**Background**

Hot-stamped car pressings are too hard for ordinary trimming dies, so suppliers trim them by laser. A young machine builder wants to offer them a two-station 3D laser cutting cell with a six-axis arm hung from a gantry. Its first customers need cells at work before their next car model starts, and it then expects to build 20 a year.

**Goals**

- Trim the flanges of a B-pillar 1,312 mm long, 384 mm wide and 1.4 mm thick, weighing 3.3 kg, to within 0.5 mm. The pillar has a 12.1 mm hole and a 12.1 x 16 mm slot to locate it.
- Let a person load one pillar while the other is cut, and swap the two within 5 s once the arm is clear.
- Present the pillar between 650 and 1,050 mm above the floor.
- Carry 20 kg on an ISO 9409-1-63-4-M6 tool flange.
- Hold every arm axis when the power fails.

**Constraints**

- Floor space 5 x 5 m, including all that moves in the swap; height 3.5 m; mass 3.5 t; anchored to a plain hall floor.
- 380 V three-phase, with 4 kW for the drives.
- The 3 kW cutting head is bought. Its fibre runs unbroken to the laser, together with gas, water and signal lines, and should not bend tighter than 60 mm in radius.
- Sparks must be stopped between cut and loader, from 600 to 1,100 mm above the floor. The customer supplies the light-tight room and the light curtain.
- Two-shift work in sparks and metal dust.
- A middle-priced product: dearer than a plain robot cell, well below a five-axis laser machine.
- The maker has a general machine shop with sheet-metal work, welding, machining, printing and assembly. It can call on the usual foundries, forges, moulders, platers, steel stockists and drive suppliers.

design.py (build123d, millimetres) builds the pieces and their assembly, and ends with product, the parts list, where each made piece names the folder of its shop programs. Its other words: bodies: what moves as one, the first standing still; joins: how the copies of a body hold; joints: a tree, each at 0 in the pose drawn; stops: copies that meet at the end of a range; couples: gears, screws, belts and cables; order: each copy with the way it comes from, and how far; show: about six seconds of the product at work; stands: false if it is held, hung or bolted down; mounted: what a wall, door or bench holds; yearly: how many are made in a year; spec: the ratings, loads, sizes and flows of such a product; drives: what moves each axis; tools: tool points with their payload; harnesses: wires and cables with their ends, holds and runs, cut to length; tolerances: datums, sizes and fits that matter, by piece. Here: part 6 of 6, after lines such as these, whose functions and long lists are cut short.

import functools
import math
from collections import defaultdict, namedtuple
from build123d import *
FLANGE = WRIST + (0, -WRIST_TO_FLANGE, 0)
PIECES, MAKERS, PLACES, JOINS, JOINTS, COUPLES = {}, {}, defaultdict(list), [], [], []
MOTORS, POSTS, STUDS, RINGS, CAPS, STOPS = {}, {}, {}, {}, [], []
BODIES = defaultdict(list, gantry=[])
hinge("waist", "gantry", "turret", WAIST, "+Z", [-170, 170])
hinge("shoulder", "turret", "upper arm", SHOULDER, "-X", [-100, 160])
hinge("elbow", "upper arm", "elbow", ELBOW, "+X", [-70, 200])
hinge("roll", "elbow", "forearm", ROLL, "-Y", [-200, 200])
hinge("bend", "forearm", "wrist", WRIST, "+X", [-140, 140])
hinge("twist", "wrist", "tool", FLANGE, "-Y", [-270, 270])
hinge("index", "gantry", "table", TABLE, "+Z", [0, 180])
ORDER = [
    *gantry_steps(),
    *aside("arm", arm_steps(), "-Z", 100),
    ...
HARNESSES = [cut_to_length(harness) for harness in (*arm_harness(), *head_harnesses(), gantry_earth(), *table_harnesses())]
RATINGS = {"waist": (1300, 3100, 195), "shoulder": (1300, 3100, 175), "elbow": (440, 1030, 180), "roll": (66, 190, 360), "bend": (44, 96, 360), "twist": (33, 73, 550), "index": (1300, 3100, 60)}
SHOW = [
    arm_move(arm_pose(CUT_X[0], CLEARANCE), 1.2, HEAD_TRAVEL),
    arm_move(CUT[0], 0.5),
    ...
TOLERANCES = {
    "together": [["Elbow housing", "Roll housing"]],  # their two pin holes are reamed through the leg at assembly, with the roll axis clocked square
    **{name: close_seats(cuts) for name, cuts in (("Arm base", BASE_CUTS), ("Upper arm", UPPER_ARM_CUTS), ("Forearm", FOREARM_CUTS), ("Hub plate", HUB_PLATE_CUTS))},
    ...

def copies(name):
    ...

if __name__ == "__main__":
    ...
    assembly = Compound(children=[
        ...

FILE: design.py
        *copies("Gantry clamp cap"),  # Gantry clamp cap
        *copies("Washer M8"),  # Washer M8
        *copies("Cap screw M8x20, thread lock"),  # Cap screw M8x20, thread lock
        *copies("Shoulder hood"),  # Shoulder hood
        *copies("Elbow cover"),  # Elbow cover
        *copies("Cap screw M4x50, thread lock"),  # Cap screw M4x50, thread lock
        *copies("Cable cover"),  # Cable cover
        *copies("Floor plate"),  # Floor plate
        *copies("Levelling plate"),  # Levelling plate
        *copies("Stop post"),  # Stop post
        *copies("Switch bracket"),  # Switch bracket
        *copies("Levelling screw"),  # Levelling screw
        *copies("Table housing"),  # Table housing
        *copies("Table cable tube"),  # Table cable tube
        *copies("Table bevel gear"),  # Table bevel gear
        *copies("Table bevel pinion"),  # Table bevel pinion
        *copies("Table socket"),  # Table socket
        *copies("Table gear shim"),  # Table gear shim
        *copies("Gear shim 24"),  # Gear shim 24
        *copies("Set screw M6x16, thread lock"),  # Set screw M6x16, thread lock
        *copies("Cap screw M16x35, thread lock"),  # Cap screw M16x35, thread lock
        *copies("Locating bar"),  # Locating bar
        *copies("Tie mount"),  # Tie mount
        *copies("Stop buffer"),  # Stop buffer
        *copies("Position switch"),  # Position switch
        *copies("Sensor nut, thread lock"),  # Sensor nut, thread lock
        *copies("Frame inner tube"),  # Frame inner tube
        *copies("Frame cross tube"),  # Frame cross tube
        *copies("Frame end tube"),  # Frame end tube
        *copies("Frame side tube"),  # Frame side tube
        *copies("Hub plate"),  # Hub plate
        *copies("Stop dog"),  # Stop dog
        *copies("Frame pad"),  # Frame pad
        *copies("Upright foot"),  # Upright foot
        *copies("Screen upright"),  # Screen upright
        *copies("Cap screw M12x40, thread lock"),  # Cap screw M12x40, thread lock
        *copies("Support"),  # Support
        *copies("Support end plate"),  # Support end plate
        *copies("Table spacer"),  # Table spacer
        *copies("Cap screw M12x30, thread lock"),  # Cap screw M12x30, thread lock
        *copies("Table top"),  # Table top
        *copies("Frame grommet"),  # Frame grommet
        *copies("Table bush"),  # Table bush
        *copies("Front contour plate"),  # Front contour plate
        *copies("Rear contour plate"),  # Rear contour plate
        *copies("Fixture bridge"),  # Fixture bridge
        *copies("Rest bridge"),  # Rest bridge
        *copies("Locating pin"),  # Locating pin
        *copies("Rest post"),  # Rest post
        *copies("Pot magnet"),  # Pot magnet
        *copies("Sensor tube"),  # Sensor tube
        *copies("Part sensor"),  # Part sensor
        *copies("Workpiece"),  # Workpiece
        *copies("Dowel 6x20"),  # Dowel 6x20
        *copies("Diamond pin 6x20"),  # Diamond pin 6x20
        *copies("Cap screw M5x25, thread lock"),  # Cap screw M5x25, thread lock
        *copies("Box tray"),  # Box tray
        *copies("Box grommet"),  # Box grommet
        *copies("Port cover"),  # Port cover
        *copies("Clinch nut"),  # Clinch nut
        *copies("Box lid"),  # Box lid
        *copies("Stepped grommet"),  # Stepped grommet
        *copies("Box strip"),  # Box strip
        *copies("Washer M4"),  # Washer M4
        *copies("Station board"),  # Station board
        *copies("Deck plate"),  # Deck plate
        *copies("Washer M6"),  # Washer M6
        *copies("Cap screw M6x12, thread lock"),  # Cap screw M6x12, thread lock
        *copies("Left screen panel"),  # Left screen panel
        *copies("Right screen panel"),  # Right screen panel
        *copies("Screen sill"),  # Screen sill
        *copies("Screen seam strip"),  # Screen seam strip
        *copies("Cap screw M8x16, thread lock"),  # Cap screw M8x16, thread lock
        *copies("Cap screw M6x10, thread lock"),  # Cap screw M6x10, thread lock
    ])

product = {
    "name": "Two-station 3D laser cutting cell with a gantry-hung six-axis robot arm",
    "yearly": 20,
    "pieces": PIECES,
    "bodies": dict(BODIES),
    "joins": JOINS,
    "joints": JOINTS,
    "couples": COUPLES,
    "stops": STOPS,
    "drives": [
        *[{"joint": joint, "by": MOTORS[joint][2][:2], "rated": rated, "peak": peak, "speed": speed, "brake": True, **({"with": "bend"} if joint == "twist" else {})} for joint, (rated, peak, speed) in RATINGS.items()],
        {"joint": "height", "by": ["Head slide-1", "Cutting head-1"], "rated": 300, "peak": 600, "speed": 175, "brake": True},
    ],
    "tools": [{"on": "Tool flange-1", "at": FLANGE, "payload_kg": 20}],
    "harnesses": HARNESSES,
    "tolerances": TOLERANCES,
    "order": ORDER,
    "show": SHOW,
    "stands": False,
    "mounted": [*[f"Foot plate-{k}" for k in range(1, 5)], "Floor plate-1"],
    "spec": {"grams": 2850000, "volts": 380, "watts": 4000},  # watts: an estimate of the drives' supply, without the laser
}
